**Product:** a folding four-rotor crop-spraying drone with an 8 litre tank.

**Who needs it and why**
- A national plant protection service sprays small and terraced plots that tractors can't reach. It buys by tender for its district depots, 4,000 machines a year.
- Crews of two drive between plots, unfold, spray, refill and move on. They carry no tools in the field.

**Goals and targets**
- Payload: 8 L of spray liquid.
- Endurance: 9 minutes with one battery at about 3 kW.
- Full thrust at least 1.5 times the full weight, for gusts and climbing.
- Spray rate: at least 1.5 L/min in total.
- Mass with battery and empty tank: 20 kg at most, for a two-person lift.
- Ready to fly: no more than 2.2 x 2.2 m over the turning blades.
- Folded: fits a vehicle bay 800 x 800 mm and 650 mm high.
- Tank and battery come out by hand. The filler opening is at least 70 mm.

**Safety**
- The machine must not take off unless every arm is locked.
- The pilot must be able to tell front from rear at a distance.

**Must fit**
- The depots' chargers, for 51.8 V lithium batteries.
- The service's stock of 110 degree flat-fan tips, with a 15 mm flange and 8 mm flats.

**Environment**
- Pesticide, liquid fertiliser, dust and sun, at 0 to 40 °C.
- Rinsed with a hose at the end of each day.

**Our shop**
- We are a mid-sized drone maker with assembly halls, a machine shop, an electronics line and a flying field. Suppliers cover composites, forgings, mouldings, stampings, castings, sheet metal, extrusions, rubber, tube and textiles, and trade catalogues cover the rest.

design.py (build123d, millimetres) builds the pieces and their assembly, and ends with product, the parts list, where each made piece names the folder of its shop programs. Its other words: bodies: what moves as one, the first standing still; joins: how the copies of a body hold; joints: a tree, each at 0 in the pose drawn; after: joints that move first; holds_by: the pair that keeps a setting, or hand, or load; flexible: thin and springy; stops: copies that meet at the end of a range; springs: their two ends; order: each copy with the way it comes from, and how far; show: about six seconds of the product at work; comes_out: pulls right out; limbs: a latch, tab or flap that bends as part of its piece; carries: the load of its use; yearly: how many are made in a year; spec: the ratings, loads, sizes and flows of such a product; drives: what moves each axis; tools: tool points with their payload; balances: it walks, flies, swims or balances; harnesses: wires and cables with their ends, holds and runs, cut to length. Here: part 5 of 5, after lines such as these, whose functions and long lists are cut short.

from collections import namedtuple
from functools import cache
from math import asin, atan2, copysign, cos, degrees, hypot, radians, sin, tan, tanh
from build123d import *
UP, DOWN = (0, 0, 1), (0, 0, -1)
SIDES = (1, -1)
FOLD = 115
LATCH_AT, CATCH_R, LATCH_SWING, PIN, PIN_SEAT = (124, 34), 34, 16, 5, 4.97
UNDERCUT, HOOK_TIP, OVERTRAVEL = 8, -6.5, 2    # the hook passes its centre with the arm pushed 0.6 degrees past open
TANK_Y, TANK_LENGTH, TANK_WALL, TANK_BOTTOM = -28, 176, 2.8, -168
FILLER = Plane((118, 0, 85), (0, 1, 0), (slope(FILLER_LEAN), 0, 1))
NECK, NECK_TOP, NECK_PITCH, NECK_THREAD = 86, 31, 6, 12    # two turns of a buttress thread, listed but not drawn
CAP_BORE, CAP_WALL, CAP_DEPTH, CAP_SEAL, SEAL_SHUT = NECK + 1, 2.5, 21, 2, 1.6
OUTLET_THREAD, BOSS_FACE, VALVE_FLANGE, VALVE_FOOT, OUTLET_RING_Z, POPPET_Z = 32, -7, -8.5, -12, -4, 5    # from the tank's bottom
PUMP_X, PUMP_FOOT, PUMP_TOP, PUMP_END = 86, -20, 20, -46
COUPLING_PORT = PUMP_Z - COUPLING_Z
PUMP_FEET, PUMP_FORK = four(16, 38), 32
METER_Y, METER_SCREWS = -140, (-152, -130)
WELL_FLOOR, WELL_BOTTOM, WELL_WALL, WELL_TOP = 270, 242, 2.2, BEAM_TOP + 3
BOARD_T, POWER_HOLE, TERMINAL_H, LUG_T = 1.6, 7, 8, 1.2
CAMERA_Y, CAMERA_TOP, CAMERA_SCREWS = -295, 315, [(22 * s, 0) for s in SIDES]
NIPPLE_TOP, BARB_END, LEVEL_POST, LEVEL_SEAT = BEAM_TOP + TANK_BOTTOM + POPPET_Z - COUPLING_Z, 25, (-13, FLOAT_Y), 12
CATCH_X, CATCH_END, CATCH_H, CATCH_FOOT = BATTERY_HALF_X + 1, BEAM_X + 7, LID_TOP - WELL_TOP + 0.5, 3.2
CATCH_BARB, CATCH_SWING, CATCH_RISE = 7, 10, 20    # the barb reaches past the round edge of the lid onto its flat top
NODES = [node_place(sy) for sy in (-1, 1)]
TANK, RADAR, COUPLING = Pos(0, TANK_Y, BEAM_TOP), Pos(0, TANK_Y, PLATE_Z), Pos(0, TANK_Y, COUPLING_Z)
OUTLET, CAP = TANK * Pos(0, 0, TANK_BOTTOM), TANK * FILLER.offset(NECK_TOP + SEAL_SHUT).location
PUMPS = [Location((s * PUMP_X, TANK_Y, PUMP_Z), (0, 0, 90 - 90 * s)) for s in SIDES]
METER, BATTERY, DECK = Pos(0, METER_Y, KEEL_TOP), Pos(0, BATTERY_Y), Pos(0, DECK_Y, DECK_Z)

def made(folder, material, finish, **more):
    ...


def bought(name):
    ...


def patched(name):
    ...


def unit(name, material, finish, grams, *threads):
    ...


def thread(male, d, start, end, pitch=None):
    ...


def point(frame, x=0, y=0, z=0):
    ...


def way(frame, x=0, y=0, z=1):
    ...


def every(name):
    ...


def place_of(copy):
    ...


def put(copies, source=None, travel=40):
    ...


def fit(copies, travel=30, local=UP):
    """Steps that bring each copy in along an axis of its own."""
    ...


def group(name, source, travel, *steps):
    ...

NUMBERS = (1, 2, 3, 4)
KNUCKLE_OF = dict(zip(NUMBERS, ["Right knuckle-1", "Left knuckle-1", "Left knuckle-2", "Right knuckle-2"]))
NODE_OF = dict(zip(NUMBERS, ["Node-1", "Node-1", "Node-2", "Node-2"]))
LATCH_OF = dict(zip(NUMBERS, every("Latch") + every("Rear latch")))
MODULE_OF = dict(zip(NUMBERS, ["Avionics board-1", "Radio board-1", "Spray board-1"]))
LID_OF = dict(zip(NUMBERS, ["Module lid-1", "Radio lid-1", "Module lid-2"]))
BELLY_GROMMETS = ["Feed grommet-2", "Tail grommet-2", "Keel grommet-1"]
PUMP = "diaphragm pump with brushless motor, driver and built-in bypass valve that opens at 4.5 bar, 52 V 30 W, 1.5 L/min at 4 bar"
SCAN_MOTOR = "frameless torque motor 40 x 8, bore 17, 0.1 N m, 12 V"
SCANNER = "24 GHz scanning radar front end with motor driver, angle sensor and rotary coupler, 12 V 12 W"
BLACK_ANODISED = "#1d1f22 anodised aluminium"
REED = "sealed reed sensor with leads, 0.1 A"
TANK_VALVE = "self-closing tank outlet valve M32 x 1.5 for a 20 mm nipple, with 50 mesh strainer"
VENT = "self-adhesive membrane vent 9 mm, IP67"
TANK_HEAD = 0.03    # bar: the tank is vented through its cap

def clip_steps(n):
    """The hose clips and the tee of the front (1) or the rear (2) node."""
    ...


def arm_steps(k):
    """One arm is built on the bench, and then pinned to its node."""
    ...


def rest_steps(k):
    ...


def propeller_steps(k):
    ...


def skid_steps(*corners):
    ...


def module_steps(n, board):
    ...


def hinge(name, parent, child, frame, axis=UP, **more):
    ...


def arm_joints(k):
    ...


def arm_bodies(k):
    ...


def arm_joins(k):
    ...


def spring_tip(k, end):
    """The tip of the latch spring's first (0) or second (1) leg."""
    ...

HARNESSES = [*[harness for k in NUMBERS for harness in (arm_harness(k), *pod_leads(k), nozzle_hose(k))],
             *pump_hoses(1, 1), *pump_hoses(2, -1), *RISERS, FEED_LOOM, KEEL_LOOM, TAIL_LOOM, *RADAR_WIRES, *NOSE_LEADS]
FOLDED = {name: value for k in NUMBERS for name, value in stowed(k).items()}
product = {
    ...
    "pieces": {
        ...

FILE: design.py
        "Keel bolt": bought("ISO7380 M5x40"),
        "Keel nut": bought("ISO7040 M5"),
        "Pump plate": made("pump_plate", "aluminium 5052-H32", BLACK_ANODISED),
        "Plate bolt": bought("ISO7380 M4x25"),
        "Plate nut": bought("ISO10511 M4"),
        "Pump": unit(PUMP, "PP", "black plastic", 190, *[thread(False, 4, (x, y, PUMP_FOOT), (x, y, PUMP_FOOT + 8)) for x, y in PUMP_FEET]),
        "Pump rotor": unit(PUMP, "steel", "steel", 60),
        "Pump plug": unit("blanking plug for an 8 mm push-in fitting", "acetal (POM)", "black plastic", 1.3),
        "Pump buffer": unit("rubber buffer 10 x 8, M4 stud and tapped end", "rubber NR", "black rubber", 2.5, thread(True, 4, (0, 0, 8), (0, 0, 14)), thread(False, 4, (0, 0, 0), (0, 0, 5))),
        "Buffer screw": patched("ISO7380 M4x6"),
        "Coupling": made("coupling", "PP-GF30", "black plastic"),
        "Coupling buffer": unit("rubber buffer 10 x 8, M4 x 10 stud and tapped end", "rubber NR", "black rubber", 2.9, thread(True, 4, (0, 0, 8), (0, 0, 18)), thread(False, 4, (0, 0, 0), (0, 0, 5))),
        "Coupling screw": patched("ISO7380 M4x16"),
        "Coupling nut": bought("ISO10511 M4"),
        "Level sensor": unit(REED, "PBT", "black plastic", 3),
        "Level screw": bought("TAPPING 2.9x9.5"),
        "Flow meter": unit("two-channel electromagnetic flow meter, 0.25 to 5 L/min, 12 V 1 W", "PP", "black plastic", 120, *[thread(False, 4, (0, y - METER_Y, 0), (0, y - METER_Y, 9)) for y in METER_SCREWS]),
        "Meter screw": patched("ISO7380 M4x20"),
        "Radar housing": made("radar_housing", "aluminium A380", "#1d1f22 paint"),
        "Radar bolt": patched("ISO7380 M5x25"),
        "Radar stator": unit(SCAN_MOTOR, "laminated silicon steel and copper", "copper", 61),
        "Radar rotor": unit(SCAN_MOTOR, "steel ring with neodymium magnets", "nickel", 16),
        "Radar bearing outer": bought("BEARING 688"),

        "Radar bearing inner": bought("BEARING 688"),
        "Radar shaft": made("radar_shaft", "stainless steel 303", "stainless steel"),
        "Radar shield": made("radar_shield", "PA6-GF30", "black plastic"),
        "Radar board": unit(SCANNER, "FR4", "green", 22),
        "Radar board screw": bought("TAPPING 2.9x9.5"),
        "Radar antenna": unit(SCANNER, "aluminium and FR4", "#d8c58a plastic", 65),
        "Radar socket": unit("M8 panel socket, 4 poles, 4 A", "brass", "nickel", 6, thread(True, 8, (0, 0, 0), (0, 0, -7))),
        "Radome": made("radome", "PC", "#262c36 plastic"),
        "Radome screw": patched("ISO4762 M3x12"),
        "Tank": made("tank", "HDPE", "#f1efe6 plastic", threads=[thread(True, NECK, FILLER.from_local_coords((0, 0, NECK_TOP - NECK_THREAD)), FILLER.from_local_coords((0, 0, NECK_TOP)), NECK_PITCH)]),
        "Outlet boss": unit("spin-weld tank boss M32 x 1.5", "HDPE", "#f1efe6 plastic", 7, thread(False, OUTLET_THREAD, (0, 0, BOSS_FACE), (0, 0, TANK_WALL), 1.5)),
        "Outlet seal": unit("flat gasket 32 x 42 x 1.8", "rubber FKM", "black rubber", 1.9),
        "Outlet valve": unit(TANK_VALVE, "PP", "black plastic", 13, thread(True, OUTLET_THREAD, (0, 0, BOSS_FACE), (0, 0, TANK_WALL), 1.5)),
        "Outlet O-ring": unit("O-ring 19 x 2.5, 70 Shore A", "rubber FKM", "black rubber", 0.6),
        "Strainer": unit(TANK_VALVE, "PP", "grey plastic", 6),
        "Float grommet": unit("tank grommet 16 x 20, for a 3 mm wall", "rubber FKM", "black rubber", 2),
        "Level float": unit("magnet float on a barbed push-in stem", "PP", "white plastic", 8),
        "Tank cap": made("tank_cap", "PP", "#c9ccd0 plastic", threads=[thread(False, NECK, (0, 0, -SEAL_SHUT - NECK_THREAD), (0, 0, -SEAL_SHUT), NECK_PITCH)]),
        "Cap seal": made("cap_seal", "rubber FKM", "black rubber"),
        "Cap vent": unit("pull-through tank vent valve 8", "silicone", "dark grey rubber", 1),
        "Battery well": made("battery_well", "PA6-GF30", "black plastic"),
        "Battery catch": made("battery_catch", "acetal (POM)", "black plastic"),
        "Catch screw": patched("ISO4762 M4x12"),
        "Well screw": patched("ISO4762 M4x8"),
        "Power board": made("power_board", "FR4", "green"),
        "Power board screw": bought("TAPPING 2.9x9.5"),
        "Blade plug": unit("sealed flange-mount battery blade plug, 2 x 150 A and two data pins, 100 V", "brass and PBT", "brass", 30),
        "Plug gasket": made("plug_gasket", "rubber EPDM", "black rubber"),
        "Plug screw": bought("TAPPING 2.9x16"),
        "Feed terminal": unit("solder terminal M5 for boards, tinned, 130 A", "brass", "nickel", 4.8, thread(False, 5, (0, 0, TERMINAL_H), (0, 0, 0.2))),
        "Terminal washer": unit("serrated conical safety washer S 5, 5.3 x 9 x 0.6", "stainless spring steel 301", "stainless steel", 0.2),
        "Terminal screw": bought("ISO7380 M5x8"),
        "Feed grommet": unit("slit sealing grommet 14 x 18, for a 2 mm wall", "rubber EPDM", "black rubber", 1.2),
        "Tail grommet": unit("slit sealing grommet 5 x 18, for a 2 mm wall", "rubber EPDM", "black rubber", 2),
        "Well gasket": made("well_gasket", "foam", "black rubber"),
        "Well lid": made("well_lid", "aluminium 5052-H32", BLACK_ANODISED),
        "Well lid screw": bought("TAPPING 2.9x9.5"),
        "Battery case": made("battery_case", "PC-ABS V0", "#33373c plastic"),
        "Cell pack": unit("14S lithium pouch cell pack 51.8 V 11 Ah with potted protection board on CAN, thermistor, switch button and blade socket", "lithium pouch cells", "aluminium", 4000),
        "Battery lid": made("battery_lid", "PC-ABS V0", "#33373c plastic"),
        "Battery grip": made("battery_grip", "aluminium 6061-T4", BLACK_ANODISED),
        "Grip screw": patched("ISO4762 M4x12"),
        "Belly cover": made("belly_cover", "PC-ABS", "#8f989c plastic"),
        "Flank seal": made("flank_seal", "foam", "#aab1b8 rubber"),
        "Keel grommet": unit("slit sealing grommet 7 x 18, for a 2 mm wall", "rubber EPDM", "black rubber", 1.9),
        "Distribution board": made("distribution_board", "FR4", "green"),
        "Deck screw": bought("TAPPING 2.9x9.5"),
        "Module gasket": made("module_gasket", "silicone", "black rubber"),
        "Module socket": unit("surface-mount board socket 2 x 10, pitch 1.27, 4.4 high, 1 A", "brass and PBT", "black plastic", 0.4),
        "Module header": unit("surface-mount pin header 2 x 10, pitch 1.27, 1 A", "brass and PBT", "black plastic", 0.3),
        "Module lid": made("module_lid", "aluminium A380", "aluminium"),
        "Radio lid": made("radio_lid", "aluminium A380", "aluminium"),
        "Module vent": unit(VENT, "PET", "white plastic", 0.02),
        "Avionics board": made("avionics_board", "FR4", "green"),
        "Radio board": made("radio_board", "FR4", "green"),
        "Antenna jack": unit("surface-mount SMA bulkhead jack, 50 ohm, 15 high", "brass", "brass", 3),
        "Jack O-ring": bought("ORING 6x1"),
        "Spray board": made("spray_board", "FR4", "green"),
        "Module board screw": patched("ISO4762 M2.5x5"),
        "Module screw": bought("TAPPING 2.9x25"),
        "Camera": unit("sealed FPV camera, 129 degrees, with two lamps, 12 V 4 W", "PC", "#101113 plastic", 70, *[thread(False, 3, (x, y, 0), (x, y, -8)) for x, y in CAMERA_SCREWS]),
        "Camera screw": patched("ISO7380 M3x8"),
        "Nose cover": made("nose_cover", "PC-ABS", "#c3cad2 plastic"),
        "Nose bezel": made("nose_bezel", "PC-ABS", "#e2701e plastic"),
        "Upward radar": unit("24 GHz ranging radar module, 12 V 2 W, CAN", "PC", "black plastic", 35),
        "Upward radar screw": bought("TAPPING 2.9x9.5"),
        "Compass": unit("potted self-adhesive compass module, 12 V 0.3 W, CAN", "PC", "black plastic", 6),
        "RTK antenna": unit("stud-mount RTK satellite antenna with lead", "ASA", "#c3cad2 plastic", 32, thread(True, 10, (0, 0, 0), (0, 0, -9), 1)),
        "Antenna nut": unit("panel nut M10 x 1", "brass", "nickel", 2.3, thread(False, 10, (0, 0, 0), (0, 0, 3), 1)),
        "Tail cover": made("tail_cover", "PC-ABS", "#24262c plastic"),
        "Cover screw": patched("ISO4762 M4x8"),
    },
    "bodies": {
        "frame": every("Node"),
        **{name: copies for k in NUMBERS for name, copies in arm_bodies(k).items()},
        "scanner": ["Radar shaft-1", "Radar rotor-1", "Radar antenna-1", *every("Radar bearing inner")],
        "pump 1": ["Pump rotor-1"],
        "pump 2": ["Pump rotor-2"],
        "tank": ["Tank-1", "Outlet boss-1", "Outlet seal-1", "Outlet valve-1", "Outlet O-ring-1", "Strainer-1", "Float grommet-1", "Level float-1"],
        "cap": ["Tank cap-1", "Cap seal-1", "Cap vent-1"],
        "battery": ["Battery case-1", "Cell pack-1", "Battery lid-1", "Battery grip-1", *every("Grip screw")]},
    "joins": [
        *[join for k in NUMBERS for join in arm_joins(k)],
        ["Radar stator-1", "Radar housing-1", "glue"], ["Radar rotor-1", "Radar shaft-1", "glue"], ["Radar antenna-1", "Radar shaft-1", "glue"],
        ["Radar bearing outer-1", "Radar housing-1", "press"], ["Radar bearing outer-2", "Radar shield-1", "press"],
        *[[copy, "Radar shaft-1", "glue"] for copy in every("Radar bearing inner")],
        ["Outlet boss-1", "Tank-1", "weld"], *[[vent, lid, "glue"] for vent, lid in zip(every("Module vent"), LID_OF.values())],
        ["Float grommet-1", "Tank-1", "snap"], ["Level float-1", "Float grommet-1", "snap"], ["Cap vent-1", "Tank cap-1", "snap"], ["Cap seal-1", "Tank cap-1", "press"],
        *[[f"Module socket-{n}", "Distribution board-1", "solder"] for n in MODULE_OF], *[[f"Module header-{n}", board, "solder"] for n, board in MODULE_OF.items()],
        *[[jack, "Radio board-1", "solder"] for jack in every("Antenna jack")], *[[seal, jack, "press"] for seal, jack in zip(every("Jack O-ring"), every("Antenna jack"))],
        ["Compass-1", "Nose cover-1", "glue"], *[[f"Pump plug-{n}", f"Pump-{n}", "press"] for n in (1, 2)],
        *[[f"Feed terminal-{n}", "Power board-1" if n > 2 else "Distribution board-1", "solder"] for n in NUMBERS],
        ["Feed grommet-1", "Battery well-1", "snap"], ["Tail grommet-1", "Battery well-1", "snap"], ["Well gasket-1", "Well lid-1", "glue"],
        *[[copy, "Belly cover-1", "snap"] for copy in BELLY_GROMMETS], *[[copy, "Node-1", "glue"] for copy in every("Flank seal")],
        ["Blade plug-1", "Power board-1", "solder"], ["Cell pack-1", "Battery case-1", "glue"], ["Battery lid-1", "Battery case-1", "weld"],
        ["Nose bezel-1", "Nose cover-1", "glue"], *[[f"Hose tee-{n}", f"Large clip-{n}", "clamp"] for n in (1, 2)]],
    "joints": [
        *[joint for k in NUMBERS for joint in arm_joints(k)],
        hinge("radar scan", "frame", "scanner", RADAR),
        *[hinge(f"pump {n}", "frame", f"pump {n}", PUMPS[n - 1]) for n in (1, 2)],
        {"name": "tank lift", "type": "slide", "on": "frame", "moves": "tank", "at": point(OUTLET), "axis": list(UP), "range": [0, 260], "comes_out": True},
        {"name": "filler cap", "type": "screw", "on": "tank", "moves": "cap", "at": point(CAP), "axis": way(CAP), "pitch": NECK_PITCH, "range": [0, 750], "comes_out": True},
        {"name": "battery lift", "type": "slide", "on": "frame", "moves": "battery", "at": point(BATTERY, z=WELL_FLOOR), "axis": list(UP), "range": [0, 210],
         "comes_out": True, "after": {"catch": CATCH_SWING}, "holds_by": "hand"}],    # lifted, the hand holds it; seated, the catch does
    "limbs": [{"name": "catch", "of": "Battery catch-1", "box": [[CATCH_X - CATCH_BARB - 3, -16, 6 + CATCH_RISE], [CATCH_X + 9, 16, 82]], "at": point(BATTERY, CATCH_X + 1.4, 0, WELL_TOP + 6 + CATCH_RISE), "axis": [0, 1, 0], "range": [0, CATCH_SWING]}],
    "stops": [
        *[{"joint": f"fold {k}", "at": at, "between": [KNUCKLE_OF[k], NODE_OF[k]]} for k in NUMBERS for at in (-OVERTRAVEL, FOLD)],
        *[{"joint": f"latch {k}", "at": at, "between": [LATCH_OF[k], other]} for k in NUMBERS for at, other in ((0, f"Catch pin-{k}"), (LATCH_SWING, NODE_OF[k]))],
        {"joint": "tank lift", "at": 0, "between": ["Tank-1", "Beam-1"]},
        {"joint": "battery lift", "at": 0, "between": ["Battery case-1", "Battery well-1"]}],
    "springs": [{"copy": f"Latch spring-{k}", "from": ["frame", spring_tip(k, 1)], "to": [f"latch {k}", spring_tip(k, 0)]} for k in NUMBERS],
    "drives": [
        *[{"joint": f"rotor {k}", "by": [f"Stator-{k}", f"Magnet ring-{k}"], "rated": 3.2, "peak": 5, "speed": 18000} for k in NUMBERS],
        {"joint": "radar scan", "by": ["Radar stator-1", "Radar rotor-1"], "rated": 0.1, "peak": 0.28, "speed": 5400},
        *[{"joint": f"pump {n}", "by": [f"Pump-{n}", f"Pump rotor-{n}"], "rated": 0.08, "peak": 0.16, "speed": 18000} for n in (1, 2)]],
    "tools": [{"on": "Tank-1", "at": point(TANK, z=-55), "payload_kg": 8}],
    "balances": True,    # it flies
    "harnesses": HARNESSES,
    "order": [
        put("Node-1"), put(every("Beam"), (0, 1, 0)), *fit(every("Beam screw")[:8], 90),
        *group("well", UP, 160, put("Battery well-1"),
               *group("power board", DOWN, 60, put("Power board-1"), *fit(every("Feed terminal")[2:]), put("Blade plug-1", UP), put("Plug gasket-1", UP)),
               *fit("Plug screw"), *fit("Power board screw")),
        put("Battery catch-1", UP), *fit("Catch screw"), *fit("Well screw"), *fit("Tank stop"),
        *group("rear node", (0, 1, 0), 40, put("Node-2"), *clip_steps(2)), *fit(every("Beam screw")[8:], 90), *fit("Hinge bush"), *fit(every("Cable bush")[4:], 90),
        *[put([screw, tip], way(place_of(screw)), 12) for screw, tip in zip(every("Stop screw"), every("Stop tip"))],
        *fit("Lock sensor", 50), *fit("Sensor screw", 50), *fit("Cable clip"), *fit(every("Clip screw")[:2]), *clip_steps(1),
        put(every("Flank seal"), way(NODES[0], 0, 1, 0), 90),
        *[step for k in NUMBERS for step in arm_steps(k)],
        *group("landing gear", DOWN, 150, *skid_steps(1, 4), put(every("Brace"), (1, 0, 0)), *group("left skid", (1, 0, 0), 50, *skid_steps(2, 3)),
               *fit("Tee clamp", 20), *fit("Tee bolt", 40), *fit("Tee nut", 15), *fit("Leg bolt", 40), *fit("Leg nut", 15),
               *group("keel", UP, 140, put("Keel-1"), put("Flow meter-1", UP), *fit("Meter screw"), *fit("Coupling buffer"), *fit("Coupling screw"),
                      *group("pumps", DOWN, 60, put("Pump plate-1"), *[step for n in (1, 2) for step in group(
                          f"pump {n}", UP, 30, put([f"Pump-{n}", f"Pump rotor-{n}"]), *fit([f"Pump plug-{n}"]), put(every("Pump buffer")[4 * n - 4:4 * n], DOWN))], *fit("Buffer screw")),
                      *fit("Plate bolt"), *fit("Plate nut", 15),
                      *group("radar", DOWN, 30, put("Radar housing-1"), put(["Radar bearing outer-1", "Radar bearing inner-1"], DOWN), put("Radar stator-1", DOWN),
                             *fit("Radar socket"), *group("scan shaft", DOWN, 40, put("Radar shaft-1"), put("Radar rotor-1", UP)),
                             *group("shield", DOWN, 40, put("Radar shield-1"), put(["Radar bearing outer-2", "Radar bearing inner-2"], UP)),
                             put("Radar board-1", DOWN), *fit("Radar board screw"), put("Radar antenna-1", DOWN), put("Radome-1", DOWN, 100), *fit("Radome screw")),
                      *fit("Radar bolt"), put("Coupling-1", UP), *fit("Coupling nut", 15), put("Level sensor-1", UP), *fit("Level screw")),
               *fit("Keel bolt", 40), *fit("Keel nut", 15)),
        *fit("Socket screw"),
        *[step for k in NUMBERS for step in rest_steps(k)],
        *group("belly", DOWN, 60, put("Belly cover-1"), put("Camera-1", DOWN), *fit(every("Camera screw")[:2]),
               *group("deck", UP, 50, put("Distribution board-1"), *fit("Module socket"), *fit(every("Feed terminal")[:2])), *fit("Deck screw"),
               *[put(gasket, UP) for gasket in every("Module gasket")], *[step for module in MODULE_OF.items() for step in module_steps(*module)], *fit("Module screw"),
               *fit(every("Terminal washer")[:2]), *fit(every("Terminal screw")[:2]), put("Feed clip-3", UP), *fit("Relief screw")),
        *fit(every("Cover screw")[:4], 60),
        *fit(every("Feed clip")[:2]), *fit("Long socket screw"), *fit(every("Terminal washer")[2:]), *fit(every("Terminal screw")[2:]),
        *fit("Feed grommet", 10, DOWN), *fit("Tail grommet", 10, DOWN), *fit("Keel grommet", 10, DOWN),
        *group("well lid", DOWN, 30, put("Well lid-1"), put("Well gasket-1", UP)), *fit("Well lid screw"),
        *group("tail", UP, 90, put("Tail cover-1"), put("Camera-2", DOWN, 80), *fit(every("Camera screw")[2:])),
        *group("nose", UP, 130, put("Nose cover-1"), put("Nose bezel-1", (0, -1, 0)), put(every("RTK antenna"), UP), *fit("Antenna nut", 70),
               put(["Upward radar-1", "Compass-1"], DOWN, 120), *fit("Upward radar screw", 110)),
        *fit(every("Cover screw")[4:], 60),
        *[step for k in NUMBERS for step in propeller_steps(k)],
        *group("tank", UP, 300, put("Tank-1"), put("Outlet boss-1", DOWN),
               *group("outlet", DOWN, 60, put(["Outlet valve-1", "Strainer-1"]), put("Outlet seal-1", UP, 60), put("Outlet O-ring-1", DOWN)),
               put("Float grommet-1", DOWN), put("Level float-1", DOWN, 60),
               *group("cap", way(CAP), 40, put("Tank cap-1"), *fit("Cap seal", 30, DOWN), *fit("Cap vent"))),
        *group("battery", UP, 220, put("Battery case-1"), put("Cell pack-1", UP, 180),
               *group("lid", UP, 30, put("Battery lid-1"), put("Battery grip-1", UP), *fit("Grip screw")))],
    "show": [
        {"move": {**{f"rotor {k}": FOLDED[f"rotor {k}"] + (1080 if k % 2 else -1080) for k in NUMBERS}, "radar scan": 720, "pump 1": 1080, "pump 2": 1080},
         "seconds": 2.6, "steady": True},
        {"move": {**{name: value for name, value in FOLDED.items() if "blade" in name}, **{f"fold {k}": -OVERTRAVEL / 2 for k in NUMBERS}}, "seconds": 0.8},
        {"move": {f"latch {k}": LATCH_SWING for k in NUMBERS}, "seconds": 0.3},
        {"move": {"fold 3": FOLD, "fold 4": FOLD}, "seconds": 1.2},
        {"move": {"fold 1": FOLD, "fold 2": FOLD}, "seconds": 1.2}],
    "carries": [{"on": ["Tank-1"], "newtons": 80}],
    "spec": {"grams": 19300, "volts": 51.8, "watts": 3460, "run_hours": 0.15,
             "loads": [*[{"on": f"Motor base-{k}", "newtons": 110, "way": list(UP)} for k in NUMBERS], {"in": "Tank-1", "bar": TANK_HEAD}],
             "flows": [{"of": "water", "bar": TANK_HEAD, "in": point(OUTLET, 25, 0, 25), "out": point(COUPLING, s * (BARB_END - 1), 0, COUPLING_PORT), "bore": 3}
                       for s in SIDES]},
}
